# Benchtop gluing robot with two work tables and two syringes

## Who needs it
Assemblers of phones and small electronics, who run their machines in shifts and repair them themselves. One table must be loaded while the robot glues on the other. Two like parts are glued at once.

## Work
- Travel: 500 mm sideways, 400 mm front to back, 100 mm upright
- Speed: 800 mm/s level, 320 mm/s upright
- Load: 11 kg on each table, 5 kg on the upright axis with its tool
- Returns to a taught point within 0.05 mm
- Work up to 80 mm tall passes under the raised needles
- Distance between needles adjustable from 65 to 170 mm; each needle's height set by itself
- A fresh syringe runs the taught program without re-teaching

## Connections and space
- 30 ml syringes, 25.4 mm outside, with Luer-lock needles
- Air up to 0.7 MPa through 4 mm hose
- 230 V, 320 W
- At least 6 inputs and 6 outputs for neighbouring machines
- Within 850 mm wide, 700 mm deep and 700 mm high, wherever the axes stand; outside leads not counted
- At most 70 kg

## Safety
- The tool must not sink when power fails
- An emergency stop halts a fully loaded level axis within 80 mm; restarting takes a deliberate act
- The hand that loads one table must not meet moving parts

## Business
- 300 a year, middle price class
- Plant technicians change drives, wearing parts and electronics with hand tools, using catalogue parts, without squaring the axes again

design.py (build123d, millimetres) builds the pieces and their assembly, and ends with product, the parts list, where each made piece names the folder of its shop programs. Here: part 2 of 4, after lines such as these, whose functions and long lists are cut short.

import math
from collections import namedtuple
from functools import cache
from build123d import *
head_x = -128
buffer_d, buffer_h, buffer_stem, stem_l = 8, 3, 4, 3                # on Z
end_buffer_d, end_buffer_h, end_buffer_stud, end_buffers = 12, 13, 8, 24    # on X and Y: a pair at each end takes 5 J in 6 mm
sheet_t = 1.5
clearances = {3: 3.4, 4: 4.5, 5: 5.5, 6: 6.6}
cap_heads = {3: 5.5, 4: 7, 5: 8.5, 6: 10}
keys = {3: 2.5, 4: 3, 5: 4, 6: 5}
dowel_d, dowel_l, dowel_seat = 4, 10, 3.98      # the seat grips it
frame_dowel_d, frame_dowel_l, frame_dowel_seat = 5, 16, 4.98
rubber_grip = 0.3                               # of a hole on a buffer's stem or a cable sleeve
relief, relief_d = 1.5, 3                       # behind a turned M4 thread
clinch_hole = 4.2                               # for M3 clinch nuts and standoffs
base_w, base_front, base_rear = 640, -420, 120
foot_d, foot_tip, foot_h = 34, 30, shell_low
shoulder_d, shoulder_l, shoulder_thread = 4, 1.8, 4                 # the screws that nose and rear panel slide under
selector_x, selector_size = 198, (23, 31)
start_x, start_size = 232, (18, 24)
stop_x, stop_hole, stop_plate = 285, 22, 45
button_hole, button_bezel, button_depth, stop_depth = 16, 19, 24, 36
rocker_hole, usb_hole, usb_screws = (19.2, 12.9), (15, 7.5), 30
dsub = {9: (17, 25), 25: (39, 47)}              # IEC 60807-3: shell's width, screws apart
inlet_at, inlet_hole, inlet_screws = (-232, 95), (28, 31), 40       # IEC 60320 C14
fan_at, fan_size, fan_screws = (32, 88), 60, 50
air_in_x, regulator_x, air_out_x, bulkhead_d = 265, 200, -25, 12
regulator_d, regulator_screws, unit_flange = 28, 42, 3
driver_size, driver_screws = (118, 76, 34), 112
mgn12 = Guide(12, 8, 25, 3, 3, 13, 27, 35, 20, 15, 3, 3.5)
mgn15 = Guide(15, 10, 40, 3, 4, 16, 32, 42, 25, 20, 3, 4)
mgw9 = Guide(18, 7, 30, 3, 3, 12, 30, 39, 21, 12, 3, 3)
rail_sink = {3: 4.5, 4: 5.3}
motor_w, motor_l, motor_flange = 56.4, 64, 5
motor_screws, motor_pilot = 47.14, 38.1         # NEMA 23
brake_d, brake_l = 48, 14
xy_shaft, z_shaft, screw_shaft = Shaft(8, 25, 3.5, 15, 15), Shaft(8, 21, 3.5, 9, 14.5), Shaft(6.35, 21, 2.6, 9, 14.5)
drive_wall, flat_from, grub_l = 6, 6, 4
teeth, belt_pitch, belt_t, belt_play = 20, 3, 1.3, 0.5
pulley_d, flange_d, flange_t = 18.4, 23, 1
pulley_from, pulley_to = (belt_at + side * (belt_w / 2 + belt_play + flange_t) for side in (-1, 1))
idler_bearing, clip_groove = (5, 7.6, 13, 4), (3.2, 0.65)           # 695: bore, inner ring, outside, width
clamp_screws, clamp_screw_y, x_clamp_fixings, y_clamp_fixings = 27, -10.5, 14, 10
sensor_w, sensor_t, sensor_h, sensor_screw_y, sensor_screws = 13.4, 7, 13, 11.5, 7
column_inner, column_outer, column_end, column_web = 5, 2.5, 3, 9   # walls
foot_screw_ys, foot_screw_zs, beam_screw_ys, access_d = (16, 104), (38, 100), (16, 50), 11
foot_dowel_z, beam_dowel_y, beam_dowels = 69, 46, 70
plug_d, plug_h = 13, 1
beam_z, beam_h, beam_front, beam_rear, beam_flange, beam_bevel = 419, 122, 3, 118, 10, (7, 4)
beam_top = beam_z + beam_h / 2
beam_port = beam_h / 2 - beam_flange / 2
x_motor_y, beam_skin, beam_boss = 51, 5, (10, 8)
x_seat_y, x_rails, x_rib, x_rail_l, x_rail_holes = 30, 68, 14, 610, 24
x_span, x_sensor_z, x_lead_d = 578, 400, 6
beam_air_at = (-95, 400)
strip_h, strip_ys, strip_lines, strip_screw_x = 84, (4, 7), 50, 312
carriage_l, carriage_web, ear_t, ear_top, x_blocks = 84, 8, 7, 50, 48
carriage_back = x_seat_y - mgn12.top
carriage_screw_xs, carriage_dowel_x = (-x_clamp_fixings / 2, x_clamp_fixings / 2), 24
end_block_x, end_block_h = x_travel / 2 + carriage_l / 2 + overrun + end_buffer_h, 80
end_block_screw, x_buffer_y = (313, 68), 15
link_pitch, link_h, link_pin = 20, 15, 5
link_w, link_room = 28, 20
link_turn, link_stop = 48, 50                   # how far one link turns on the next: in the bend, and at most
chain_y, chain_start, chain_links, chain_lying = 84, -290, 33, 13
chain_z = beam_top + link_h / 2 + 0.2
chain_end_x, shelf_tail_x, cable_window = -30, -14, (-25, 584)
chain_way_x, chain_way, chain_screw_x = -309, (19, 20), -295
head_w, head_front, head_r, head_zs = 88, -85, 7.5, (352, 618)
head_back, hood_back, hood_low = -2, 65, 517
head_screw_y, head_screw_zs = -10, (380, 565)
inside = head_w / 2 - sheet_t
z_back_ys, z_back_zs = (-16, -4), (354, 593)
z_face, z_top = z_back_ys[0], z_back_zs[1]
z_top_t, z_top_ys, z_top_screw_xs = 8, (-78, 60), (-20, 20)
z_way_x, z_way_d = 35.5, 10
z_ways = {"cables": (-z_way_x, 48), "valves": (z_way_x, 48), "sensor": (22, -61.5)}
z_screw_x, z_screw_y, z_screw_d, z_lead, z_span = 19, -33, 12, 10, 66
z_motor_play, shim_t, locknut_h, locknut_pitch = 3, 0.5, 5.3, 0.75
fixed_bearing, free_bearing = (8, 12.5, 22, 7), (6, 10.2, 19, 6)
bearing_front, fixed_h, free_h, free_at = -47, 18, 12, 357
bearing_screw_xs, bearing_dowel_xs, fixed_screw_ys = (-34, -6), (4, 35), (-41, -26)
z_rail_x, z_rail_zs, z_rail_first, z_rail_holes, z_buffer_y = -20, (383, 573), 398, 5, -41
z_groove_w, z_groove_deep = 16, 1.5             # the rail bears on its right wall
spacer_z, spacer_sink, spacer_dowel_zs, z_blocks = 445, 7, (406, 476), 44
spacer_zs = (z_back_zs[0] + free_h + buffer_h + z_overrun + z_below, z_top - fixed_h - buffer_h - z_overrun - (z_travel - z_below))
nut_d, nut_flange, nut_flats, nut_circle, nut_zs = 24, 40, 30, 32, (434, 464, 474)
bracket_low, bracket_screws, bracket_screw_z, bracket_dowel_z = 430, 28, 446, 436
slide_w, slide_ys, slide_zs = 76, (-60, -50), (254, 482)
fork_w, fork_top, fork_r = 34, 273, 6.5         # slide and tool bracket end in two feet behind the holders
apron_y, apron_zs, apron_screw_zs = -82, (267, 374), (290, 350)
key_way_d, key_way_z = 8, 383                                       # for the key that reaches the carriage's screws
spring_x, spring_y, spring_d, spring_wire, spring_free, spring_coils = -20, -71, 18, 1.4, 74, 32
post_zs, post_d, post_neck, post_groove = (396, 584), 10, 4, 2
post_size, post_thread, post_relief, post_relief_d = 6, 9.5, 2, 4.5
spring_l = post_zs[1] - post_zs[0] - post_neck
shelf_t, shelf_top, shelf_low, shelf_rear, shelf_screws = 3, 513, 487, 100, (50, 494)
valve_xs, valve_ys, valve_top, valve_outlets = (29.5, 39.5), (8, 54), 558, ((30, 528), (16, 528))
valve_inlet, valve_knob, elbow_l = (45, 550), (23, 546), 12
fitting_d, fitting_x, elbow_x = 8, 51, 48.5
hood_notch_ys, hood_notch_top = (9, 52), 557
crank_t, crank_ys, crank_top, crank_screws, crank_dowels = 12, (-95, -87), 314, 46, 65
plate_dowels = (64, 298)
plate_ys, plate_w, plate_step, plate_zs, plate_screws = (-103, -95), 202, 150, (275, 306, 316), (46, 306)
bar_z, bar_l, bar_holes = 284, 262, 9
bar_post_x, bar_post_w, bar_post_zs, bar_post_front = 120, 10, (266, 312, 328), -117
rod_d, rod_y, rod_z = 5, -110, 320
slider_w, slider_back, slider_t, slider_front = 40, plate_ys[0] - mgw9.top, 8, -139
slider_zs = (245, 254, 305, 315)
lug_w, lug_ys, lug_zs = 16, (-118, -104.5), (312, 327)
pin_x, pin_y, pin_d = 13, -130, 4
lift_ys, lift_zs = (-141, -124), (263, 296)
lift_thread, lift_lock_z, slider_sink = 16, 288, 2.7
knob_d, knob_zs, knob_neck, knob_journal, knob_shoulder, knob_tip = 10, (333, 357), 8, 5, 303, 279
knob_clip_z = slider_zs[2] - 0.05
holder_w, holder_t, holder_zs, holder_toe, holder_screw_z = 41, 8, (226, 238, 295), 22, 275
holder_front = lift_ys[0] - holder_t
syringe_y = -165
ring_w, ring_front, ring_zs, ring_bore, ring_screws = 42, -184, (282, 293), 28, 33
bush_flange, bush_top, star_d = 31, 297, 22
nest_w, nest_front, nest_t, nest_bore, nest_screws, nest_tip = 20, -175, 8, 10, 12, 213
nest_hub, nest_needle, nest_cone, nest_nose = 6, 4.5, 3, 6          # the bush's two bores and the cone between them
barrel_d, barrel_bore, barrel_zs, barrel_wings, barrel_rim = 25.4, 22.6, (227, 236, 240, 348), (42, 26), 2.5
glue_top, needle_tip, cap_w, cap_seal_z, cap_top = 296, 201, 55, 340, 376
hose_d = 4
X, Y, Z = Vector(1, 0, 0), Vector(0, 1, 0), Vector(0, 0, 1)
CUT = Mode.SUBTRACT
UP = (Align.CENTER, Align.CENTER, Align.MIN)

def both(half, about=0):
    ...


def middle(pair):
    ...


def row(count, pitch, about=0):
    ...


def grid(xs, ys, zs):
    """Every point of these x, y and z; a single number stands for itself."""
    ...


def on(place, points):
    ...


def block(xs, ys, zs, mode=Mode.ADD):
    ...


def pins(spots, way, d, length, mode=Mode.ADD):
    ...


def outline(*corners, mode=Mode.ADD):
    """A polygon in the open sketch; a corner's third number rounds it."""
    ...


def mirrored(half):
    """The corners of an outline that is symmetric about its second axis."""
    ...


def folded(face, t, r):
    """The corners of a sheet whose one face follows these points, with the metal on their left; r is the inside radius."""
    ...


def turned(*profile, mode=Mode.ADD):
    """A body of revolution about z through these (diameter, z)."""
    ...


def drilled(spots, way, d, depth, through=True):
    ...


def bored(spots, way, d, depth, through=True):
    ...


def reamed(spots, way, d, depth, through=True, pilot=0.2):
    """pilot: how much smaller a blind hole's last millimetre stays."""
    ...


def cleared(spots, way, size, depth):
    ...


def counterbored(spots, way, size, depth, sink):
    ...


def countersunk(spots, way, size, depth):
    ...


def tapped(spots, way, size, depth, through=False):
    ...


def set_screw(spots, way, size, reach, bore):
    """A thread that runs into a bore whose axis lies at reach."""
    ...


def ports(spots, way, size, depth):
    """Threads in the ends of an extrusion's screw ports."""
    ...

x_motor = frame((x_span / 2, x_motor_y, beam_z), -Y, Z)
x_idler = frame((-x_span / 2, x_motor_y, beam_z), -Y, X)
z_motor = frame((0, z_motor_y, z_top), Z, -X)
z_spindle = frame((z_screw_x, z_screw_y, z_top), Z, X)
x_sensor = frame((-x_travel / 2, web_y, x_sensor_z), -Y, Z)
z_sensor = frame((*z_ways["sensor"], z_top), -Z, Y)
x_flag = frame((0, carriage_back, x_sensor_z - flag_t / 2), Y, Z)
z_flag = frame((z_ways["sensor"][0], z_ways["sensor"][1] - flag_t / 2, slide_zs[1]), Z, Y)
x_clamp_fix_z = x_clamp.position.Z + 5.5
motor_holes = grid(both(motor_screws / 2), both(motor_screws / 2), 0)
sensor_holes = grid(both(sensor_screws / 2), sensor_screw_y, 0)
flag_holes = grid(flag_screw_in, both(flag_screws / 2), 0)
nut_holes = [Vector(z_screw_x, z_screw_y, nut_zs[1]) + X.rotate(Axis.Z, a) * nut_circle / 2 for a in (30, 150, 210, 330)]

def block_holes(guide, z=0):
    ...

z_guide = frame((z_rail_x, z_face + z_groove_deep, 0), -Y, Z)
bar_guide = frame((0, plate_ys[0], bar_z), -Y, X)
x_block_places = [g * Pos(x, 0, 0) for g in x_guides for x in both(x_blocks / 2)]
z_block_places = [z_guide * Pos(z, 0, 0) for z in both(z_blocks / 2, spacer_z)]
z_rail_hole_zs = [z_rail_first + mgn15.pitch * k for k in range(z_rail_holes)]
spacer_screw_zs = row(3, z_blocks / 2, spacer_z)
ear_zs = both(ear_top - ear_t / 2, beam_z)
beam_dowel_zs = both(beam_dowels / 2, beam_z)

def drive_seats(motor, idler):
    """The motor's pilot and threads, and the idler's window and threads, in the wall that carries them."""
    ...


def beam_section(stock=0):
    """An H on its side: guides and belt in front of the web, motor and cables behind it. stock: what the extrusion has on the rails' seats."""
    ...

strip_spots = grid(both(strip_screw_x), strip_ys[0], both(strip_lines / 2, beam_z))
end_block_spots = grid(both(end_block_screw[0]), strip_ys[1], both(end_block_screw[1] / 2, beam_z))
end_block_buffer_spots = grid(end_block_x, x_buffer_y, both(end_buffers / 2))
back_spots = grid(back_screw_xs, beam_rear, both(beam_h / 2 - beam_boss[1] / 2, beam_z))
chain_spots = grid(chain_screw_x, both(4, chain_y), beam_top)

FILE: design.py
def chain_window():
    with BuildSketch(Plane.XY.offset(beam_top)) as window:
        with Locations((chain_way_x, chain_y)):
            RectangleRounded(*chain_way, 3.5)
    return window.sketch


@cache
def make_beam():
    section, window = beam_section(), chain_window()
    with BuildPart() as beam:
        extrude(section, base_w / 2, both=True)
        for side in (-1, 1):
            ports(grid(side * base_w / 2, beam_screw_ys, both(beam_port, beam_z)), X * -side, 6, 17)
            reamed(grid(side * base_w / 2, beam_dowel_y, beam_dowel_zs), X * -side, frame_dowel_seat, frame_dowel_l - column_inner + 0.5, through=False, pilot=0)
        tapped(grid(row(x_rail_holes, mgn12.pitch), x_seat_y, both(x_rails / 2, beam_z)), Y, 3, 7.5)
        tapped([(p.X, x_seat_y, p.Z) for p in end_block_spots], Y, 4, 9)
        tapped([p + Y * drive_wall for p in on(x_sensor, sensor_holes)], -Y, 3, drive_wall, through=True)
        drilled([x_sensor.position + Y * drive_wall], -Y, x_lead_d, drive_wall)
        tapped(back_spots, -Y, 3, 7.5)
        tapped(chain_spots, -Z, 3, beam_skin, through=True)
        extrude(window, -beam_skin, mode=CUT)
        drive_seats(x_motor, x_idler)
    return beam.part


def strip_section():
    with BuildSketch(Plane.YZ) as section:
        with Locations((middle(strip_ys), beam_z)):
            RectangleRounded(strip_ys[1] - strip_ys[0], strip_h, 0.6)
        with Locations(*[(strip_ys[0], z) for z in both(strip_lines / 2, beam_z)]):    # drill lines
            Rectangle(0.6, 0.6, rotation=45, mode=CUT)
    return section.sketch


@cache
def make_face_strip():
    section = strip_section()
    with BuildPart() as strip:
        extrude(section, base_w / 2 - 0.5, both=True)
        cleared(strip_spots, Y, 3, strip_ys[1] - strip_ys[0])
    return strip.part


@cache
def make_end_block():
    """Stands on the rails' seats, carries the face strip and two buffers. Drawn for the right end, about the beam's middle."""
    depth = x_seat_y - strip_ys[1]
    with BuildPart() as end:
        block((end_block_x, base_w / 2 - 0.5), (strip_ys[1], x_seat_y), both(end_block_h / 2 - 0.5))
        counterbored(grid(end_block_screw[0], strip_ys[1], both(end_block_screw[1] / 2)), Y, 4, depth, 5)
        tapped(grid(strip_screw_x, strip_ys[1], both(strip_lines / 2)), Y, 3, 6)
        tapped(end_block_buffer_spots, X, 4, base_w / 2 - 0.5 - end_block_x, through=True)
    return end.part


@cache
def make_beam_cover():
    with BuildPart() as cover:
        with BuildSketch(Plane.XZ.offset(-beam_rear)):
            with Locations((0, beam_z)):
                RectangleRounded(base_w - 1, beam_h, 1.5)
            with Locations((x_span / 2 - 40, beam_z)):              # vents beside the motor
                with GridLocations(10, 0, 9, 1):
                    SlotOverall(60, 4, rotation=90, mode=CUT)
        extrude(amount=-sheet_t)
        cleared(back_spots, Y, 3, sheet_t)
        drilled([(beam_air_at[0], beam_rear, beam_air_at[1])], Y, bulkhead_d + 0.2, sheet_t)
    return cover.part


def carriage_section(stock=0):
    """stock: what the extrusion has on its back and its ears' tips."""
    front, ear = carriage_back - carriage_web, ear_top - ear_t
    half = [(carriage_back + stock, ear_top), (z_back_ys[1] - stock, ear_top), (z_back_ys[1] - stock, ear), (front, ear, 1)]
    with BuildSketch(Plane.YZ) as section:
        outline(*half, *[(c[0], -c[1], *c[2:]) for c in reversed(half)])
    return Pos(0, 0, beam_z) * section.sketch


carriage_block_holes = [p for place in x_block_places for p in on(place, block_holes(mgn12, mgn12.top))]
carriage_clamp_holes = grid(both(x_clamp_fixings / 2), carriage_back - carriage_web, x_clamp_fix_z)
carriage_grip = 4.8                             # under the heads of the blocks' screws


@cache
def make_carriage():
    """A channel on the four blocks; its ears pass above and below the face strip."""
    section, reach = carriage_section(), carriage_back - z_back_ys[1]
    with BuildPart() as carriage:
        extrude(section, carriage_l / 2, both=True)
        for p in carriage_block_holes:
            depth = reach if abs(p.Z - beam_z) > x_rails / 2 else carriage_web
            counterbored([p - Y * depth], Y, 3, depth, depth - carriage_grip)
        counterbored(carriage_clamp_holes, Y, 3, carriage_web, 3.5)
        tapped(on(x_flag, flag_holes), -Y, 3, carriage_web, through=True)
        tapped(grid(carriage_screw_xs, z_back_ys[1], ear_zs), Y, 4, 10)
        reamed(grid(carriage_dowel_x, z_back_ys[1], ear_zs), Y, dowel_seat, dowel_l / 2 + 0.5, through=False)
    return carriage.part


# ================================================================ head

free_z, fixed_z = z_back_zs[0] + free_h / 2, z_top - fixed_h / 2
bearing_dowel_zs = (free_z, z_top - fixed_h + 4)
shelf_spots = grid(both(shelf_screws[0] / 2), z_back_ys[1], shelf_screws[1])


@cache
def make_z_back():
    t = z_back_ys[1] - z_face
    with BuildPart() as back:
        block(both(inside), z_back_ys, z_back_zs)
        block((z_rail_x + mgn15.w / 2 - z_groove_w, z_rail_x + mgn15.w / 2), (z_face, z_face + z_groove_deep), z_back_zs, CUT)
        counterbored(grid(carriage_screw_xs, z_face, ear_zs), Y, 4, t, 4.5)
        reamed(grid(carriage_dowel_x, z_face, ear_zs), Y, dowel_d, t)
        drilled(grid(carriage_screw_xs, z_face, x_clamp_fix_z), Y, key_way_d, t)
        tapped(grid(z_rail_x, z_face + z_groove_deep, z_rail_hole_zs), Y, 3, t - z_groove_deep, through=True)
        tapped(grid(bearing_screw_xs, z_face, (free_z, fixed_z)), Y, 4, t, through=True)
        reamed(grid(bearing_dowel_xs, z_face, bearing_dowel_zs), Y, dowel_seat, t)
        tapped(shelf_spots, -Y, 4, t, through=True)
        tapped(grid(z_top_screw_xs, head_screw_y, z_top), -Z, 4, 10)
        for side in (-1, 1):
            tapped(grid(side * inside, head_screw_y, head_screw_zs), X * -side, 3, 6)
    return back.part


fixed_spots = grid(bearing_dowel_xs, fixed_screw_ys, z_top)
top_screw_spots = grid(z_top_screw_xs, head_screw_y, z_top) + fixed_spots


def z_motor_slots(spots, width):
    """The motor slides back in these to tension the belt."""
    with BuildSketch(Plane(z_motor).offset(z_top_t)) as slots:
        with Locations(*spots):
            SlotCenterToCenter(z_motor_play, width, rotation=90)
    return slots.sketch


z_pilot_slot, z_screw_slots = z_motor_slots([Vector()], motor_pilot + 0.1), z_motor_slots(motor_holes, clearances[4])


@cache
def make_z_top():
    """Carries the motor behind and the ball screw's fixed bearing in front, whose outer rings it holds down."""
    up = Z * z_top_t
    with BuildPart() as top:
        with BuildSketch(Plane.XY.offset(z_top)):
            with Locations((0, middle(z_top_ys))):
                RectangleRounded(2 * inside - 1, z_top_ys[1] - z_top_ys[0], 3)
        extrude(amount=z_top_t)
        for slots in (z_pilot_slot, z_screw_slots):
            extrude(slots, -z_top_t, mode=CUT)
        drilled([z_spindle.position + up], -Z, fixed_bearing[2] - 3, z_top_t)
        tapped([p + up for p in on(z_sensor, sensor_holes)], -Z, 3, z_top_t, through=True)
        counterbored([p + up for p in top_screw_spots], -Z, 4, z_top_t, 4.2)
        drilled([(*way, z_top + z_top_t) for way in z_ways.values()], -Z, z_way_d, z_top_t)
    return top.part


def bearing_block(zs, dowel_z):
    """Screwed and dowelled to the back plate, in line with the rail's groove."""
    block(both(inside - 0.5), (bearing_front, z_face), zs)
    counterbored(grid(bearing_screw_xs, bearing_front, middle(zs)), Y, 4, z_face - bearing_front, 5)
    reamed(grid(bearing_dowel_xs, z_face, dowel_z), -Y, dowel_d, dowel_l / 2 + 0.5, through=False)


@cache
def make_fixed_block():
    low = z_top - fixed_h
    with BuildPart() as housing:
        bearing_block((low, z_top), bearing_dowel_zs[1])
        bored([z_spindle.position], -Z, fixed_bearing[2], 2 * fixed_bearing[3] + shim_t, through=False)
        drilled([z_spindle.position], -Z, fixed_bearing[2] - 4, fixed_h)
        tapped(fixed_spots, -Z, 4, 10)
        drilled([(z_rail_x, z_buffer_y, low)], Z, buffer_stem, stem_l + 1, through=False)
        tapped([(spring_x, bearing_front, post_zs[1])], Y, post_size, post_thread + 1)
    return housing.part


@cache
def make_free_block():
    """The bearing's outer ring slides in it as the screw's length changes; the bore's floor stays 1 clear of it."""
    top = z_back_zs[0] + free_h
    with BuildPart() as housing:
        bearing_block((z_back_zs[0], top), bearing_dowel_zs[0])
        bored([(z_screw_x, z_screw_y, top)], -Z, free_bearing[2] + 0.01, top - free_at + 1, through=False)
        drilled([(z_screw_x, z_screw_y, top)], -Z, free_bearing[2] - 4, free_h)
        drilled([(z_rail_x, z_buffer_y, top)], -Z, buffer_stem, stem_l + 1, through=False)
    return housing.part


spacer_holes = [p for place in z_block_places for p in on(place, block_holes(mgn15, z_guide.position.Y - slide_ys[1]))]
bracket_spots = grid(both(bracket_screws / 2, z_screw_x), slide_ys[1], bracket_screw_z)
spacer_dowel_spots = grid(z_rail_x, slide_ys[1], spacer_dowel_zs)
bracket_dowel_spots = grid(both(bracket_screws / 2, z_screw_x), slide_ys[1], bracket_dowel_z)


@cache
def make_z_spacer():
    t = z_guide.position.Y - mgn15.top - slide_ys[1]
    with BuildPart() as spacer:
        block(both(mgn15.block_w / 2 + 1, z_rail_x), (slide_ys[1], slide_ys[1] + t), spacer_zs)
        counterbored(spacer_holes, Y, 3, t, spacer_sink)
        tapped(grid(z_rail_x, slide_ys[1], spacer_screw_zs), Y, 4, 10)
        reamed(spacer_dowel_spots, Y, dowel_seat, dowel_l / 2 + 0.5, through=False)
    return spacer.part


@cache
def make_nut_bracket():
    with BuildPart() as bracket:
        block(both(nut_flange / 2, z_screw_x), (slide_ys[1], z_screw_y + nut_flats / 2), (bracket_low, nut_zs[1]))
        bored([(z_screw_x, z_screw_y, nut_zs[1])], -Z, nut_d + 0.3, nut_zs[1] - bracket_low)    # the nut finds its own centre, then is screwed
        tapped(nut_holes, -Z, 4, 8)
        tapped(bracket_spots, Y, 4, 7.5)
        reamed(bracket_dowel_spots, Y, dowel_seat, dowel_l / 2 + 0.5, through=False)
    return bracket.part


slide_screw_spots = [p - Y * (slide_ys[1] - slide_ys[0]) for p in grid(z_rail_x, slide_ys[1], spacer_screw_zs) + bracket_spots]
crank_spots, crank_dowel_spots = (grid(both(apart / 2), slide_ys[0], slide_zs[0] + crank_t / 2) for apart in (crank_screws, crank_dowels))
apron_spots = [grid(x, middle(slide_ys), apron_screw_zs) for x in both(slide_w / 2)]


def fork(top, ys):
    with BuildSketch(Plane.XZ.offset(-ys[1])) as plate:
        outline(*mirrored([(fork_w / 2, fork_top, fork_r), (fork_w / 2, slide_zs[0]), (slide_w / 2, slide_zs[0]), (slide_w / 2, top)]))
    extrude(plate.sketch, ys[1] - ys[0], dir=-Y)


@cache
def make_z_slide():
    t = slide_ys[1] - slide_ys[0]
    with BuildPart() as slide:
        fork(slide_zs[1], slide_ys)
        counterbored(slide_screw_spots, Y, 4, t, 4.5)
        cleared(crank_spots, Y, 5, t)
        reamed(crank_dowel_spots, Y, dowel_d, t)
        for spots, way in zip(apron_spots, (X, -X)):
            tapped(spots, way, 3, 6)
        reamed([p - Y * t for p in spacer_dowel_spots + bracket_dowel_spots], Y, dowel_d, t)    # a full-force stop can't shift it on spacer and bracket
        tapped([(spring_x, slide_ys[0], post_zs[0])], Y, post_size, t, through=True)
        drilled(grid(carriage_screw_xs, slide_ys[0], key_way_z), Y, key_way_d, t)
        tapped(on(z_flag, flag_holes), -Z, 3, 6.5)
    return slide.part


@cache
def make_apron():
    """Fills the head cover's mouth over the whole stroke, so that no finger gets under the cover's edge or onto the tool bracket's feet."""
    half = slide_w / 2 + sheet_t
    with BuildPart() as apron:
        with BuildSketch(Plane.XY.offset(apron_zs[0])):
            outline(*folded([(-half, slide_ys[1]), (-half, apron_y), (half, apron_y), (half, slide_ys[1])], sheet_t, sheet_t))
        extrude(amount=apron_zs[1] - apron_zs[0])
        for spots, way in zip(apron_spots, (-X, X)):
            cleared(spots, way, 3, sheet_t)
    return apron.part


post_lengths = (slide_ys[0] - spring_y, bearing_front - spring_y)


def spring_post(length):
    """Screws in at z = 0; the spring's hook lies in the neck at that length."""
    a, b = both(post_groove / 2, length)
    with BuildPart() as post:
        turned((0, -post_thread), (post_size - 1.4, -post_thread), (post_size, 0.7 - post_thread), (post_size, -post_relief), (post_relief_d, -post_relief), (post_relief_d, 0),
               (post_d, 0), (post_d, a), (post_neck, a), (post_neck, b), (post_d, b), (post_d, b + 2.5), (post_d - 1, b + 3), (0, b + 3))
        drilled([(post_d / 2, 0, post_d / 2)], -X, 3, post_d)       # for a tommy bar
    return post.part


@cache
def make_upper_spring_post():
    return spring_post(post_lengths[1])


@cache
def make_lower_spring_post():
    return spring_post(post_lengths[0])


@cache
def make_balance_spring():
    """Pulls 7 to 34 N against the 25 N of slide and tool, which eases the motor. Without power it is the brake that holds them."""
    with BuildPart() as spring:
        with BuildSketch():
            Circle(spring_d / 2)
            Circle(spring_d / 2 - spring_wire, mode=CUT)
        extrude(amount=spring_l)
    return spring.part


valve_spots = grid(middle(valve_xs), both(15, middle(valve_ys)), shelf_top)
shelf_chain_spots = grid(chain_end_x - 6, both(4, chain_y), shelf_top)


@cache
def make_shelf():
    """Carries the valves and the drag chain's moving end."""
    half = inside - 0.5
    with BuildPart() as shelf:
        with BuildSketch(Plane.YZ):
            outline(*folded([(shelf_rear, shelf_top), (z_back_ys[1], shelf_top), (z_back_ys[1], shelf_low)], shelf_t, shelf_t))
        extrude(amount=half, both=True)
        with BuildSketch(Plane.XY.offset(shelf_top)):
            outline((shelf_tail_x, shelf_rear + 1), (shelf_tail_x, hood_back, 3), (half + 1, hood_back), (half + 1, shelf_rear + 1))
        extrude(amount=-shelf_t, mode=CUT)
        cleared(shelf_spots, Y, 4, shelf_t)
        cleared(valve_spots, -Z, 3, shelf_t)
        tapped(shelf_chain_spots, -Z, 3, shelf_t, through=True)
    return shelf.part


@cache
def make_head_cover():
    half = head_w / 2
    with BuildPart() as cover:
        with BuildSketch(Plane.XY.offset(head_zs[0])):
            outline(*folded([(-half, hood_back), (-half, head_front), (half, head_front), (half, head_back)], sheet_t, head_r - sheet_t))
        extrude(amount=head_zs[1] - head_zs[0])
        with BuildSketch(Plane.YZ):
            outline((head_back, head_zs[0] - 1), (hood_back + 1, head_zs[0] - 1), (hood_back + 1, hood_low), (head_back, hood_low, 1))
        extrude(amount=-half, mode=CUT)
        for side in (-1, 1):
            cleared(grid(side * half, head_screw_y, head_screw_zs), X * -side, 3, sheet_t)
    return cover.part


@cache
def make_head_hood():
    """Back and right side of the motor's hood; welded to the cover and ground flush."""
    half = head_w / 2
    with BuildPart() as hood:
        with BuildSketch(Plane.XY.offset(hood_low)):
            outline(*folded([(half, head_back), (half, hood_back), (-inside, hood_back)], sheet_t, sheet_t))
        extrude(amount=head_zs[1] - hood_low)
        with BuildSketch(Plane.XZ.offset(-hood_back)):              # the cables' way in
            outline((-half, hood_low - 1), (cable_window[0], hood_low - 1), (*cable_window, 4), (-half, cable_window[1]))
        extrude(amount=sheet_t, mode=CUT)
        with BuildSketch(Plane.YZ.offset(half)):                    # the air fittings stand out here, so the cover lifts off with the hoses on
            outline((hood_notch_ys[0], hood_low - 1), (hood_notch_ys[1], hood_low - 1), (hood_notch_ys[1], hood_notch_top, 4), (hood_notch_ys[0], hood_notch_top, 4))
        extrude(amount=-sheet_t, mode=CUT)
    return hood.part


@cache
def make_head_lid():
    front, back, r = head_front + sheet_t, hood_back - sheet_t, head_r - sheet_t
    with BuildPart() as lid:
        with BuildSketch(Plane.XY.offset(head_zs[1])):
            outline(*mirrored([(inside, front, r), (inside, back, sheet_t)]))
        extrude(amount=-sheet_t)
    return lid.part


# ================================================================ tool

plate_spots, plate_dowel_spots = (grid(both(apart / 2), plate_ys[1], z) for apart, z in (plate_screws, plate_dowels))
bar_spots = grid(row(bar_holes, mgw9.pitch), plate_ys[0], bar_z)


@cache
def make_crank():
    """Reaches under the head cover's edge, and up in front of it."""
    low, t = slide_zs[0], crank_ys[1] - crank_ys[0]
    with BuildPart() as crank:
        fork(crank_top, (crank_ys[0], slide_ys[0]))
        block(both(slide_w / 2), (crank_ys[1], slide_ys[0]), (low + crank_t, crank_top), CUT)
        reamed(crank_dowel_spots, -Y, dowel_seat, dowel_l / 2 + 0.5, through=False)
        tapped(crank_spots, -Y, 5, 12)
        tapped([p + Y * t for p in plate_spots], -Y, 5, t, through=True)
        reamed([p + Y * t for p in plate_dowel_spots], -Y, dowel_seat, t)
    return crank.part


@cache
def make_tool_plate():
    t = plate_ys[1] - plate_ys[0]
    with BuildPart() as plate:
        with BuildSketch(Plane.XZ.offset(-plate_ys[1])):
            outline(*mirrored([(plate_w / 2, plate_zs[0]), (plate_w / 2, plate_zs[1]), (plate_step / 2, plate_zs[1], 3.5), (plate_step / 2, plate_zs[2], 4)]))
        extrude(amount=t)
        counterbored([p - Y * t for p in plate_spots], Y, 5, t, 5)
        tapped(bar_spots[1:-1], Y, 3, t, through=True)
        reamed(plate_dowel_spots, -Y, dowel_d, dowel_l / 2 + 0.5, through=False)
    return plate.part


@cache
def make_bar_post():
    low, neck, top = bar_post_zs
    with BuildPart() as post:
        with BuildSketch(Plane.YZ):
            outline((plate_ys[1], low), (plate_ys[1], top - 2), (plate_ys[1] - 2, top), (bar_post_front + 2, top), (bar_post_front, top - 2), (bar_post_front, neck),
                    (plate_ys[0], neck, 3.5), (plate_ys[0], low))
        extrude(amount=bar_post_w / 2, both=True)
        drilled([(bar_post_w / 2, rod_y, rod_z)], -X, rod_d + 0.1, bar_post_w)
        tapped([(0, plate_ys[0], bar_z)], Y, 3, plate_ys[1] - plate_ys[0], through=True)
        set_screw([(0, bar_post_front, rod_z)], Y, 3, rod_y - bar_post_front, rod_d)
    return post.part


@cache
def make_rod():
    with BuildPart() as rod:
        Cylinder(rod_d / 2, 2 * bar_post_x + bar_post_w, rotation=(0, 90, 0))
    return rod.part


slider_holes = on(bar_guide, block_holes(mgw9, mgw9.top + slider_t))
grub_z = middle(slider_zs[2:])


@cache
def make_slider():
    """Runs on the crossbar and is locked on the rod; its two ledges carry the lift's pins and screw."""
    low, sill, lintel, top = slider_zs
    with BuildPart() as slider:
        block(both(slider_w / 2), (slider_front, slider_back), (low, top))
        block(both(slider_w / 2), (slider_front, slider_back - slider_t), (sill, lintel), CUT)
        block(both(lug_w / 2), lug_ys, lug_zs)
        counterbored(slider_holes, Y, 3, slider_t, slider_sink)
        drilled([(lug_w / 2, rod_y, rod_z)], -X, rod_d + 0.2, lug_w)
        set_screw([(0, rod_y, lug_zs[1])], -Z, 3, lug_zs[1] - rod_z, rod_d)
        reamed(grid(both(pin_x), pin_y, top), -Z, pin_d, top - lintel)
        drilled(grid(both(pin_x), pin_y, low), Z, pin_d + 0.2, sill - low)    # the upper seats locate the pins; these only catch a knock
        reamed([(0, pin_y, top)], -Z, knob_journal, top - lintel)
        set_screw(grid(row(3, pin_x), slider_front, grub_z), Y, 3, pin_y - slider_front, pin_d)
    return slider.part


holder_spots = grid(both(pin_x), lift_ys[0], holder_screw_z)
ring_spots = grid(both(ring_screws / 2), holder_front, middle(ring_zs))
nest_spots = grid(both(nest_screws / 2), lift_ys[0] - holder_t / 2, holder_zs[0])


@cache
def make_lift():
    height = lift_zs[1] - lift_zs[0]
    with BuildPart() as lift:
        block(both(slider_w / 2), lift_ys, lift_zs)
        reamed(grid(both(pin_x), pin_y, lift_zs[1]), -Z, pin_d, height)
        tapped([(0, pin_y, lift_zs[1])], -Z, 4, lift_thread, through=True)
        drilled([(0, pin_y, lift_zs[0])], Z, 4.5, height - lift_thread, through=False)
        tapped(holder_spots, Y, 3, 5.5)
        set_screw([(slider_w / 2, pin_y, lift_lock_z)], -X, 3, slider_w / 2 - pin_x, pin_d)    # locks the height
    return lift.part


@cache
def make_height_screw():
    journal, under, groove = knob_journal - 0.04, knob_clip_z, clip_groove
    with BuildPart() as screw:
        turned((0, knob_tip), (3, knob_tip), (4, knob_tip + 0.5), (4, knob_shoulder - relief), (relief_d, knob_shoulder - relief), (relief_d, knob_shoulder), (journal, knob_shoulder),
               (journal, under - groove[1]), (groove[0], under - groove[1]), (groove[0], under), (journal, under), (journal, slider_zs[3]), (knob_neck, slider_zs[3]),
               (knob_neck, knob_zs[0] - 1), (knob_d, knob_zs[0]), (knob_d, knob_zs[1] - 1), (knob_d - 2, knob_zs[1]), (0, knob_zs[1]))
    return screw.part


@cache
def make_holder_plate():
    with BuildPart() as plate:
        with BuildSketch(Plane.XZ.offset(-lift_ys[0])):
            outline(*mirrored([(holder_toe / 2, holder_zs[0]), (holder_w / 2, holder_zs[1]), (holder_w / 2, holder_zs[2])]))
        extrude(amount=holder_t)
        counterbored([p - Y * holder_t for p in holder_spots], Y, 3, holder_t, 2.5)
        countersunk([p + Y * holder_t for p in ring_spots], -Y, 3, holder_t)
        tapped(nest_spots, Z, 3, 7)
    return plate.part


@cache
def make_barrel_ring():
    with BuildPart() as ring:
        with BuildSketch(Plane.XY.offset(ring_zs[0])):
            outline(*mirrored([(ring_w / 2, ring_front, 1.5), (ring_w / 2, holder_front)]))
        extrude(amount=ring_zs[1] - ring_zs[0])
        bored([(0, syringe_y, ring_zs[1])], -Z, ring_bore, ring_zs[1] - ring_zs[0])
        tapped(ring_spots, -Y, 3, 7)
        set_screw([(0, ring_front, middle(ring_zs))], Y, 4, syringe_y - ring_front, ring_bore)
    return ring.part


@cache
def make_barrel_bush():
    """Suits the ring to the barrel's size."""
    bore, seat = barrel_d + 0.2, ring_bore - 0.1
    with BuildPart() as bush:
        turned((bore, ring_zs[0]), (seat, ring_zs[0]), (seat, ring_zs[1]), (bush_flange, ring_zs[1]), (bush_flange, bush_top - 0.5), (bush_flange - 1, bush_top), (bore + 1, bush_top), (bore, bush_top - 0.5))
        drilled([(0, -seat / 2, middle(ring_zs))], Y, 4.5, 2)
    return bush.part


@cache
def make_needle_guide():
    low = holder_zs[0] - nest_t
    with BuildPart() as guide:
        with BuildSketch(Plane.XY.offset(low)):
            outline(*mirrored([(nest_w / 2 - 3, nest_front), (nest_w / 2, nest_front + 3), (nest_w / 2, lift_ys[0])]))
        extrude(amount=nest_t)
        reamed([(0, syringe_y, low)], Z, nest_bore, nest_t)
        counterbored([p - Z * nest_t for p in nest_spots], Z, 3, nest_t, 3.2)
        set_screw([(0, nest_front, low + nest_t / 2)], Y, 3, syringe_y - nest_front, nest_bore)
    return guide.part


@cache
def make_needle_bush():
    """Centres the needle's hub, so that a new syringe needs no teaching; the cone leads the tip in, and 14 gauge and tapered tips pass."""
    top, low, seat = holder_zs[0], holder_zs[0] - nest_t, nest_bore - 0.03
    with BuildPart() as bush:
        turned((nest_needle, nest_tip), (nest_nose, nest_tip), (nest_bore + 3, low - 1), (nest_bore + 3, low), (seat, low), (seat, top - 0.3), (seat - 0.6, top),
               (nest_hub + 1, top), (nest_hub, top - 0.5), (nest_hub, low - 1), (nest_needle, low - 1 - nest_cone))
    return bush.part


# ================================================================ bought: fasteners and bearings

def hexagon(flats, z, height, mode=Mode.ADD):
    with BuildSketch(Plane.XY.offset(z)) as section:
        RegularPolygon(flats / 2, 6, major_radius=False)
    extrude(section.sketch, height, mode=mode)


@cache
def make_screw(standard, d, length):
    tip = [(0, -length), (0.8 * d, -length), (d, 0.1 * d - length)]
    if standard == "ISO4017":
        return make_bolt(d, length)
    key, top = {"ISO4762": (keys[d], d), "ISO7380": (keys[d] - 0.5, 0.55 * d), "ISO10642": (keys[d] - 0.5, 0), "ISO4026": (d / 2, 0)}[standard]
    with BuildPart() as screw:
        if standard == "ISO4762":
            turned(*tip, (d, 0), (cap_heads[d], 0), (cap_heads[d], 0.9 * d), (0.9 * cap_heads[d], d), (0, d))
        elif standard == "ISO7380":
            turned(*tip, (d, 0), (1.9 * d, 0), (1.9 * d, 0.2 * d), (1.1 * d, top), (0, top))
        elif standard == "ISO10642":
            turned(*tip, (d, -0.62 * d), (2.24 * d, 0), (0, 0))
        else:
            turned(*tip, (d, 0), (0, 0))
        hexagon(key, top, -0.45 * d, CUT)
    return screw.part


@cache
def make_bolt(d, length):
    with BuildPart() as bolt:                                       # ISO 4017
        turned((0, -length), (0.8 * d, -length), (d, 0.1 * d - length), (d, 0), (0, 0))
        hexagon(cap_heads[d], 0, 0.7 * d)
    return bolt.part


@cache
def make_shoulder_screw():
    """z = 0 is the shoulder's seat."""
    with BuildPart() as screw:
        turned((0, -shoulder_thread), (2.4, -shoulder_thread), (3, 0.3 - shoulder_thread), (3, 0), (shoulder_d, 0), (shoulder_d, shoulder_l), (8, shoulder_l), (8, shoulder_l + 2), (0, shoulder_l + 2))
        hexagon(2, shoulder_l + 2, -1.5, CUT)
    return screw.part


@cache
def make_clinch_nut():
    with BuildPart() as nut:
        turned((3, -0.9), (clinch_hole, -0.9), (clinch_hole, 0), (6.3, 0), (6.3, 1.5), (3, 1.5))
    return nut.part


@cache
def make_nut(d, flats, height):
    with BuildPart() as nut:
        hexagon(flats, 0, height)
        pins([(0, 0, 0)], Z, d, height, CUT)
    return nut.part


@cache
def make_lock_nut(d):
    flats, metal, height = {3: (5.5, 2.4, 4), 4: (7, 3.2, 5), 5: (8, 4.7, 6.2)}[d]    # ISO 10511
    with BuildPart() as nut:
        hexagon(flats, 0, metal)
        pins([(0, 0, 0)], Z, 0.94 * flats, height)
        pins([(0, 0, 0)], Z, d, height, CUT)
    return nut.part


@cache
def make_bearing_nut():
    """Its nose bears on the inner ring only."""
    with BuildPart() as nut:
        turned((8, 0), (12, 0), (16, 1.2), (16, locknut_h), (8, locknut_h))
        with PolarLocations(8, 4):
            Box(3, 3, locknut_h, align=UP, mode=CUT)
    return nut.part


@cache
def make_ring(bore, outside, height):
    with BuildPart() as ring:
        turned((bore, 0), (outside, 0), (outside, height), (bore, height))
    return ring.part


def make_inner_ring(bearing):
    return make_ring(bearing[0], bearing[1], bearing[3])


def make_outer_ring(bearing):
    return make_ring(bearing[1] + 0.6, bearing[2], bearing[3])


@cache
def make_pin(d, length):
    with BuildPart() as pin:
        turned((0, 0), (0.8 * d, 0), (d, 0.1 * d), (d, length - 0.1 * d), (0.8 * d, length), (0, length))
    return pin.part


@cache
def make_e_clip(groove, outside, t):
    with BuildPart() as clip:
        turned((groove, 0), (outside, 0), (outside, t), (groove, t))
        block((0, outside), both(0.42 * groove), (0, t), CUT)
    return clip.part


@cache
def make_buffer():
    with BuildPart() as buffer:
        turned((0, -stem_l), (buffer_stem - 0.5, -stem_l), (buffer_stem + rubber_grip, 1 - stem_l), (buffer_stem + rubber_grip, 0), (buffer_d, 0), (buffer_d, buffer_h, 1), (0, buffer_h))
    return buffer.part


@cache
def make_end_buffer():
    with BuildPart() as buffer:
        turned((0, -end_buffer_stud), (3.2, -end_buffer_stud), (4, 0.4 - end_buffer_stud), (4, 0), (end_buffer_d, 0), (end_buffer_d, end_buffer_h, 2), (0, end_buffer_h))
    return buffer.part


foot_grip = 10                                  # under the screw's head


@cache
def make_foot():
    with BuildPart() as foot:
        turned((12, 0), (foot_tip, 0, 3), (foot_d, foot_h), (5.5, foot_h), (5.5, foot_h - foot_grip), (12, foot_h - foot_grip))
    return foot.part


@cache
def make_plug():
    stem = access_d + rubber_grip
    with BuildPart() as plug:
        turned((0, plug_h), (plug_d - 2, plug_h), (plug_d, plug_h / 2), (plug_d, 0), (stem, 0), (stem, -column_outer), (stem - 1, -column_outer - 1), (stem - 3, -column_outer - 1), (stem - 3, 0), (0, 0))
    return plug.part


@cache
def make_sleeve(hole, length):
    with BuildPart() as sleeve:
        turned((hole - 2, 1), (hole + 2, 1), (hole + 2, 0), (hole + rubber_grip, 0), (hole + rubber_grip, 1 - length), (hole - 0.5, -length), (hole - 2, -length))
    return sleeve.part


# ================================================================ bought: guides and drives

def rail_section(guide, play=0):
    w, h = guide.w / 2 + play, guide.h + play
    groove = h - 0.22 * guide.h - play
    return mirrored([(w, 0), (w, groove - 0.9), (w - 0.9, groove), (w, groove + 0.9), (w, h)])


@cache
def make_rail(guide, start, end, spots):
    with BuildPart() as rail:
        with BuildSketch(Plane.YZ.offset(start)):
            outline(*rail_section(guide))
        extrude(amount=end - start)
        counterbored(grid(spots, 0, guide.h), -Z, guide.screw, guide.h, rail_sink[guide.screw])
    return rail.part


@cache
def make_guide_block(guide):
    with BuildPart() as carriage:
        with BuildSketch(Plane.YZ):
            outline(*mirrored([(guide.block_w / 2, guide.under), (guide.block_w / 2, guide.top)]))
            outline(*rail_section(guide, 0.04), mode=CUT)
        extrude(amount=guide.block_l / 2, both=True)
        for side in (-1, 1):                                        # the end caps with their wipers stand lower
            block((side * (guide.block_l / 2 - 5), side * guide.block_l / 2), both(guide.block_w), (guide.top - 0.5, guide.top), CUT)
        pins(block_holes(guide, guide.top), -Z, guide.block_screw, guide.thread + 1, CUT)
        if guide.nipple:
            pins([(guide.block_l / 2, 0, guide.top - 5.5)], X, 5, guide.nipple)
    return carriage.part


motor_socket = ((motor_w / 2, motor_w / 2 + 8), both(7), (-26, -10))


@cache
def make_motor():
    with BuildPart() as motor:
        with BuildSketch():
            RectangleRounded(motor_w, motor_w, 4)
        extrude(amount=-motor_l)
        with BuildSketch(Plane.XY.offset(-motor_flange)):
            with GridLocations(motor_w, motor_w, 2, 2):
                RectangleRounded(18, 18, 4)
        extrude(amount=-motor_l, mode=CUT)
        pins([(0, 0, 0)], Z, motor_pilot, 1.6)
        block(*motor_socket)
        pins(motor_holes, -Z, clearances[4], motor_flange, CUT)
        turned((0, -56.1), (32.4, -56.1), (32.4, -7.9), (xy_shaft.d + 0.1, -7.9), (xy_shaft.d + 0.1, 2), (0, 2), mode=CUT)
    return motor.part

@cache
def make_brake():
    """On the rotor's rear end: springs close it, current lifts it."""
    with BuildPart() as brake:
        turned((0, -motor_l), (brake_d, -motor_l), (brake_d, 1 - motor_l - brake_l), (brake_d - 2, -motor_l - brake_l), (0, -motor_l - brake_l))
    return brake.part


def shaft_flats(shaft, z=0):
    """Two, at a right angle, for the pulley's set screws."""
    across, zs = (shaft.flat, shaft.d), (z + flat_from, z + shaft.length)
    block(across, both(shaft.d), zs, CUT)
    block(both(shaft.d), across, zs, CUT)


@cache
def make_rotor(shaft):
    with BuildPart() as rotor:
        turned((0, -56), (32, -56), (32, -8), (shaft.d, -8), (shaft.d, shaft.length - 0.4), (shaft.d - 0.8, shaft.length), (0, shaft.length))
        shaft_flats(shaft)
    return rotor.part


def toothed_wheel(shaft, bore, flanged=True):
    a, b = both(shaft.belt_w / 2 + belt_play, shaft.belt_at)
    turned((bore, a), (pulley_d, a), (pulley_d, b), (bore, b))
    with BuildSketch(Plane.XY.offset(a)) as grooves:
        with PolarLocations(pulley_d / 2 - 0.3, teeth):
            Circle(0.95)
    extrude(grooves.sketch, b - a, mode=CUT)
    for z in (a - flange_t, b) if flanged else ():
        turned((bore, z), (flange_d, z), (flange_d, z + flange_t), (bore, z + flange_t))


@cache
def make_pulley(shaft, flanged=True):
    """Without a hub, so that the belt runs close to the motor's bearing."""
    with BuildPart() as pulley:
        toothed_wheel(shaft, shaft.d + 0.01, flanged)
        for way in (X, Y):
            pins([(0, 0, shaft.belt_at)], way, 4, pulley_d / 2, CUT)
    return pulley.part


@cache
def make_idler():
    _, _, seat, width = idler_bearing
    with BuildPart() as idler:
        toothed_wheel(xy_shaft, seat - 2)
        for z, way in ((pulley_from, Z), (pulley_to, -Z)):
            pins([(0, 0, z)], way, seat - 0.015, width, CUT)
    return idler.part


@cache
def make_belt(span, shaft=xy_shaft):
    with BuildPart() as belt:                                       # its back only, the teeth are left off
        with BuildSketch(Plane.XY.offset(shaft.belt_at)):
            SlotCenterToCenter(span, pulley_d + 2 * belt_t)
            SlotCenterToCenter(span, pulley_d, mode=CUT)
        extrude(amount=shaft.belt_w / 2, both=True)
    return belt.part


@cache
def make_sensor():
    with BuildPart() as sensor:
        block(both(sensor_w / 2), both(sensor_t / 2), (0, sensor_h))
        block(both(sensor_w / 2), (0, sensor_screw_y + 4), (0, 3))
        block(both(2.5), both(sensor_t / 2), (4, sensor_h), CUT)
        pins(sensor_holes, Z, 3.2, 3, CUT)
    return sensor.part


fixed_low = z_top - 2 * fixed_bearing[3]


@cache
def make_ball_screw():
    """Ends machined to order: 8 mm journal and M8 x 0.75 above, 6 mm journal below."""
    free_top, thread_end, top, end = free_at + free_bearing[3], z_top + locknut_h, z_top + screw_shaft.length, screw_shaft.d
    with BuildPart() as screw:
        turned((0, free_at - 2.5), (5, free_at - 2.5), (6, free_at - 2), (6, free_at - 0.75), (4, free_at - 0.75), (4, free_at), (6, free_at), (6, free_top), (9.5, free_top), (9.5, free_top + 4),
               (z_screw_d, free_top + 5), (z_screw_d, fixed_low), (8, fixed_low), (8, thread_end), (end, thread_end), (end, top - 0.4), (end - 0.8, top), (0, top))
        shaft_flats(screw_shaft, z_top)
    return screw.part


@cache
def make_ball_nut():
    low, seat, top = nut_zs
    with BuildPart() as nut:
        turned((z_screw_d + 0.1, low), (nut_d - 1, low), (nut_d - 0.02, low + 0.5), (nut_d - 0.02, seat), (nut_flange, seat), (nut_flange, top), (z_screw_d + 0.1, top))
        block(both(nut_flange), both(nut_flats / 2), (low, top), Mode.INTERSECT)
        pins([p - Vector(z_screw_x, z_screw_y, 0) for p in nut_holes], Z, clearances[4], top - seat, CUT)
    return nut.part


link_split = link_room / 2 + 2                  # between a link's outer plates and the inner plates of the one before


def outer_plates(length):
    with BuildSketch(Plane.XZ.offset(link_split + 0.1)) as plate:
        Circle(link_h / 2)
        Rectangle(length, link_h, align=(Align.MIN, Align.CENTER))
        Circle(link_pin / 2, mode=CUT)
        with Locations((link_pitch, 0)):
            Circle(link_h / 2 + 0.3, mode=CUT)
    extrude(plate.sketch, link_w / 2 - link_split - 0.1, dir=-Y)


def inner_plates(pivot, length):
    block((pivot - length, pivot), (-link_split, -link_room / 2), both(link_h / 2))
    pins([(pivot, -link_room / 2, 0)], -Y, link_h, link_split - link_room / 2)
    pins([(pivot, -link_room / 2, 0)], -Y, link_pin - 0.2, (link_w - link_room) / 2 - 0.5)


@cache
def make_link():
    waist = both(2, link_pitch / 2)
    with BuildPart() as link:
        outer_plates(15.6)
        inner_plates(link_pitch, waist[1])
        block(waist, (-link_w / 2, 0), both(link_h / 2))
        block(waist, (-link_room / 2, 0), both(link_h / 2 - 2), CUT)
        mirror(about=Plane.XZ)
    return link.part


chain_floor = beam_top - chain_z


@cache
def make_chain_anchor():
    tail = chain_way_x - chain_way[0] / 2 - chain_start
    with BuildPart() as anchor:
        inner_plates(0, 8)
        with BuildSketch(Plane.XZ.offset(link_room / 2)):
            outline((-8, chain_floor), (-8, link_h / 2), (-13, link_h / 2), (tail + 2, 0), (tail + 2, chain_floor))
        extrude(amount=(link_w - link_room) / 2)
        block((-9, -1.5), (-link_split, 0), (chain_floor, chain_floor + 2))
        mirror(about=Plane.XZ)
        pins([p - Vector(chain_start, chain_y, chain_z) for p in chain_spots], Z, 3.2, 2, CUT)
    return anchor.part


@cache
def make_chain_end():
    """Lies upside down, as the chain's upper run does."""
    with BuildPart() as end:
        outer_plates(8)
        block((6, 11), (-link_w / 2, 0), (-chain_floor - 2, -chain_floor))
        block((2, 6), (0.3 - link_room / 2, 0), (-chain_floor - 2, -chain_floor))
        mirror(about=Plane.XZ)
        pins([(chain_end_x - p.X, p.Y - chain_y, -chain_floor) for p in shelf_chain_spots], -Z, 3.2, 2, CUT)
    return end.part


def chain_angles(shift=0):
    """Each link's slope when the head has moved by shift: flat, round the bend, and gently down to the shelf."""
    goal = (head_x + chain_end_x + shift - chain_start, shelf_top - beam_top)
    slopes = lambda first, last: [min(max((k - first) * link_turn, 0), last) for k in range(chain_links)]
    reach = lambda angles: [link_pitch * sum(f(math.radians(a)) for a in angles) for f in (math.cos, math.sin)]
    first, last = chain_links / 2, 180
    for _ in range(200):
        x, z = reach(slopes(first, last))
        first += (goal[0] - x) / (2 * link_pitch)
        last += 0.7 * math.degrees((z - goal[1]) / (link_pitch * (chain_links - first - 4)))
    return slopes(first, last)


def chain_bends(shift=0):
    angles = chain_angles(shift)
    return [b - a for a, b in zip([0, *angles], angles)]


link_places = [Pos(chain_start, chain_y, chain_z)]
for bend in chain_bends():
    link_places[-1] = link_places[-1] * Rot(0, -bend, 0)
    link_places.append(link_places[-1] * Pos(link_pitch, 0, 0))
chain_end_place = Pos(link_places.pop().position) * Rot(0, 180, 0)


# ================================================================ bought: electrics and air

supply_plug, driver_plug, driver_plug_in = 16, 22, 6    # how high the terminals stand, and how far in


@cache
def make_supply(size, screws, thread):
    w, l, h = size
    with BuildPart() as supply:
        block(both(w / 2), both(l / 2), (0, h))
        block(both(w / 2 - 2), (l / 2 - 14, l / 2), (supply_plug - 10, h), CUT)
        block(both(w / 2 - 6), (l / 2 - 12, l / 2 - 1), (0, supply_plug))
        with Locations((0, -10, h)):
            with GridLocations(8, 0, 8, 1):
                Box(3, l / 2, 2, mode=CUT)
        pins(grid(sorted(set(both(screws[0] / 2))), both(screws[1] / 2), 0), Z, thread, 5, CUT)
    return supply.part


@cache
def make_driver():
    l, w, h = driver_size
    with BuildPart() as driver:
        block(both(l / 2), (-w / 2, w / 2 - 12), (0, 3))
        block(both(l / 2 - 9), (-w / 2, w / 2 - 12), (0, h))
        for xs in ((-48, -18), (0, 48)):                            # step and direction; supply and motor
            block(xs, (w / 2 - 12, w / 2), (8, driver_plug))
        with Locations((0, -w / 2, h / 2 + 3)):
            with GridLocations(8, 0, 12, 1):
                Box(5, 20, h, mode=CUT)
        with BuildSketch():
            with GridLocations(l, 0, 2, 1):
                SlotCenterToCenter(l - driver_screws, 3.5)
        extrude(amount=3, mode=CUT)
    return driver.part


@cache
def make_eared_unit(size, screws):
    """The contactor, and the terminal block."""
    w, l, h = size
    with BuildPart() as unit:
        block(both(w / 2), both(l / 2), (0, h))
        block(both(6), both(screws / 2 + 5), (0, 3))
        with Locations((0, 0, h)):
            with GridLocations(w / 2, 10, 2, l // 10):
                Box(6, 6, 1, mode=CUT)
        pins(grid(0, both(screws / 2), 0), Z, 3.5, 3, CUT)
    return unit.part


# Panel parts: z = 0 is the panel's outer face.
bezel_h, stop_neck = 5, 13


@cache
def make_button(square=False):
    with BuildPart() as body:
        with BuildSketch():
            RectangleRounded(*start_size, 1) if square else Circle(button_bezel / 2)
        extrude(amount=bezel_h)
        pins([(0, 0, 0)], -Z, button_hole, button_depth - 4)
        block(both(4), both(2), (-button_depth, 0))
    return body.part


@cache
def make_lens(square=False):
    with BuildPart() as lens:
        with BuildSketch(Plane.XY.offset(bezel_h)):
            RectangleRounded(start_size[0] - 3, start_size[1] - 3, 1) if square else Circle(button_bezel / 2 - 0.7)
        extrude(amount=3)
        fillet(lens.edges().group_by(Axis.Z)[-1], 0.8)
    return lens.part


stop_plate_t = 0.8


@cache
def make_stop_switch():
    with BuildPart() as body:
        turned((0, 4 - stop_depth), (stop_hole, 4 - stop_depth), (stop_hole, stop_plate_t), (27, stop_plate_t), (27, 8), (20, 10), (20, stop_neck), (0, stop_neck))
        block(both(7), both(5), (-stop_depth, 0))
    return body.part


@cache
def make_mushroom():
    with BuildPart() as mushroom:
        turned((0, stop_neck), (30, stop_neck), (32, stop_neck + 3), (32, 26.5, 3), (14, 29), (0, 29))
    return mushroom.part


def barbs(half, width):
    """Catches behind the panel on both ends along y."""
    with BuildSketch(Plane.YZ) as catch:
        outline((half - 1, -sheet_t), (half + 0.7, -sheet_t), (half, -7), (half - 1, -7))
        mirror(about=Plane.YZ)
    extrude(catch.sketch, width / 2, both=True)


selector_depth, rocker_depth = 26, 18


@cache
def make_selector():
    w, h = selector_size
    with BuildPart() as selector:
        block(both(w / 2), both(h / 2), (0, 2.5))
        block(both(w / 2 - 1.5), both(h / 2 - 1.5), (-selector_depth, 0))
        barbs(h / 2 - 1.5, 10)
        with Locations((0, 0, 2.5)):
            with GridLocations(8, 0, 2, 1):
                Box(5, 8, 2, mode=CUT)
            with GridLocations(8, 21, 2, 2):
                Box(5, 4, 4)
    return selector.part


@cache
def make_rocker_body():
    w, h = rocker_hole
    with BuildPart() as body:
        block(both(w / 2 + 1.4), both(h / 2 + 1.8), (0, 2))
        block(both(w / 2 - 0.1), both(h / 2 - 0.1), (-12, 0))
        block(both(6), both(2.5), (-rocker_depth, 0))
        barbs(h / 2 - 0.1, 8)
    return body.part


@cache
def make_rocker():
    with BuildPart() as rocker:
        with BuildSketch(Plane.XZ):
            outline((-7.5, 2), (7.5, 2), (7.5, 5.5), (0, 3.2), (-7.5, 3))
        extrude(amount=5, both=True)
    return rocker.part


def panel_flange(w, h, spots, t=6, hole=3):
    """Behind the panel; the sockets' flanges have brass M3 inserts, the others plain holes."""
    block(both(w / 2), both(h / 2), (-sheet_t - t, -sheet_t))
    pins([p - Z * sheet_t for p in spots], -Z, hole, t, CUT)


socket_depth = 24


@cache
def make_usb_socket():
    with BuildPart() as socket:
        panel_flange(usb_screws + 8, 11, grid(both(usb_screws / 2), 0, 0))
        block(both(9), both(5.5), (-socket_depth, -sheet_t))
        block(both(6.9), both(3.2), (-sheet_t, 0.5))
        block(both(6.25), both(2.55), (-8.5, 0.5), CUT)             # USB A
        block(both(5.5), (0.4, 2.2), (-8.5, 0))
    return socket.part


def dsub_outline(ways, less):
    half = dsub[ways][0] / 2 - less
    return mirrored([(half - 1.4, less - 4, 2 - less), (half, 4 - less, 2 - less)])


@cache
def make_dsub(ways):
    width, screws = dsub[ways]
    with BuildPart() as socket:
        panel_flange(screws + 6, 12.5, grid(both(screws / 2), 0, 0))
        block(both(width / 2), both(5), (-socket_depth, -sheet_t))
        with BuildSketch(Plane.XY.offset(-sheet_t)):
            outline(*dsub_outline(ways, 0))
            outline(*dsub_outline(ways, 0.5), mode=CUT)
        extrude(amount=6)
    return socket.part


@cache
def make_dsub_insert(ways):
    with BuildPart() as insert:
        with BuildSketch(Plane.XY.offset(-sheet_t)):
            outline(*dsub_outline(ways, 0.5))
            with Locations(*[(x, y) for count, y in ((ways // 2 + 1, 1.42), (ways // 2, -1.42)) for x in row(count, 2.77)]):
                Circle(0.6, mode=CUT)
        extrude(amount=6.2)
    return insert.part


@cache
def make_jack_post():
    with BuildPart() as post:
        hexagon(4.75, 0, 5)
        pins([(0, 0, 0)], -Z, 3, 6)
        pins([(0, 0, 5)], -Z, 2.5, 4, CUT)
    return post.part


inlet_depth, fan_t = 50, 15


@cache
def make_inlet():
    w, h = inlet_hole
    with BuildPart() as inlet:
        panel_flange(inlet_screws + 8, h + 3, grid(both(inlet_screws / 2), 0, 0), unit_flange, clearances[3])
        with BuildSketch(Plane.XY.offset(2)):
            RectangleRounded(w, h, 1.5)
        extrude(amount=-inlet_depth - 2)
        with BuildSketch(Plane.XY.offset(2)):
            outline(*mirrored([(12.2, -3), (12.2, 8), (7.5, 13)]))
        extrude(amount=-17, mode=CUT)
        for x, y in ((-7, 3), (0, 7), (7, 3)):
            block(both(1, x), both(2, y), (-15, -1))
        block(both(11), (-13, -6), (1.5, 2), CUT)                   # fuse drawer
    return inlet.part


@cache
def make_fan():
    with BuildPart() as fan:
        with BuildSketch(Plane.XY.offset(-sheet_t)):
            RectangleRounded(fan_size, fan_size, 4)
            Circle(fan_size / 2 - 1.5, mode=CUT)
            Circle(13)
            with GridLocations(fan_screws, fan_screws, 2, 2):
                Circle(4.3 / 2, mode=CUT)
        extrude(amount=-fan_t)
        with Locations((0, 0, -sheet_t - fan_t / 2)):
            with PolarLocations(20.5, 7):
                Box(17, 14, 1, rotation=(40, 0, 0))
    return fan.part


regulator_depth, regulator_port, regulator_ends, bulkhead_ends = 40, 32, (40, 18), (12, -17)


@cache
def make_regulator():
    with BuildPart() as regulator:
        panel_flange(regulator_screws + 8, regulator_d + 6, grid(both(regulator_screws / 2), 0, 0), unit_flange, clearances[3])
        block(both(12), both(15), (-regulator_depth, -sheet_t))
        turned((0, -sheet_t), (regulator_d, -sheet_t), (regulator_d, 20), (regulator_d - 3, 22), (regulator_d - 5, 22), (regulator_d - 5, 21), (0, 21))
        pins([(-regulator_ends[0], 0, -regulator_port)], X, 10, sum(regulator_ends))
        pins([(6 - regulator_ends[0], 0, -regulator_port)], X, 15, 22)    # the filter
        pins([(-regulator_ends[0], 0, -regulator_port)], X, hose_d, sum(regulator_ends), CUT)
    return regulator.part


@cache
def make_bulkhead():
    outer, inner = bulkhead_ends
    with BuildPart() as union:
        hexagon(15, 0, 4)
        pins([(0, 0, inner)], Z, bulkhead_d, -inner)
        pins([(0, 0, 0)], Z, 10, outer)
        pins([(0, 0, inner)], Z, hose_d, outer - inner, CUT)
    return union.part


@cache
def make_valves():
    with BuildPart() as valves:
        block(valve_xs, valve_ys, (shelf_top, valve_top))
        block(valve_xs, both(0.5, middle(valve_ys)), (valve_top - 16, valve_top), CUT)
        pins(valve_spots, Z, 3, 6, CUT)
        pins([(valve_xs[1], *at) for at in (*valve_outlets, valve_inlet)], X, fitting_d, fitting_x - valve_xs[1])
        pins([(elbow_x, *valve_inlet)], Y, fitting_d - 0.5, elbow_l)
        pins([(valve_xs[1], *valve_knob)], X, 7, 10)                # sets the suck-back
        pins([(fitting_x, *at) for at in valve_outlets], -X, hose_d, 9, CUT)
        pins([Vector(elbow_x, *valve_inlet) + Y * elbow_l], -Y, hose_d, 7, CUT)
    return valves.part


# ================================================================ bought: syringes (z as they stand), knobs, work

@cache
def make_barrel():
    lock, cone, shoulder, top = barrel_zs
    with BuildPart() as barrel:                                     # 30 ml, Luer lock ISO 80369-7
        with BuildSketch(Plane.XY.offset(top)):
            SlotOverall(*barrel_wings)
        extrude(amount=-barrel_rim)
        pins([(0, 0, top)], -Z, barrel_bore, barrel_rim, CUT)
        turned((2, lock - 1), (4, lock - 1), (4.5, cone - 1), (7.8, cone - 1), (7.8, lock), (11, lock), (11, cone), (barrel_d, shoulder), (barrel_d, top),
               (barrel_bore, top), (barrel_bore, shoulder + 1), (2, cone))
    return barrel.part


@cache
def make_glue():
    _, cone, shoulder, _ = barrel_zs
    with BuildPart() as glue:
        turned((0, cone), (2, cone), (barrel_bore, shoulder + 1), (barrel_bore, glue_top - 4), (0, glue_top - 8))
    return glue.part
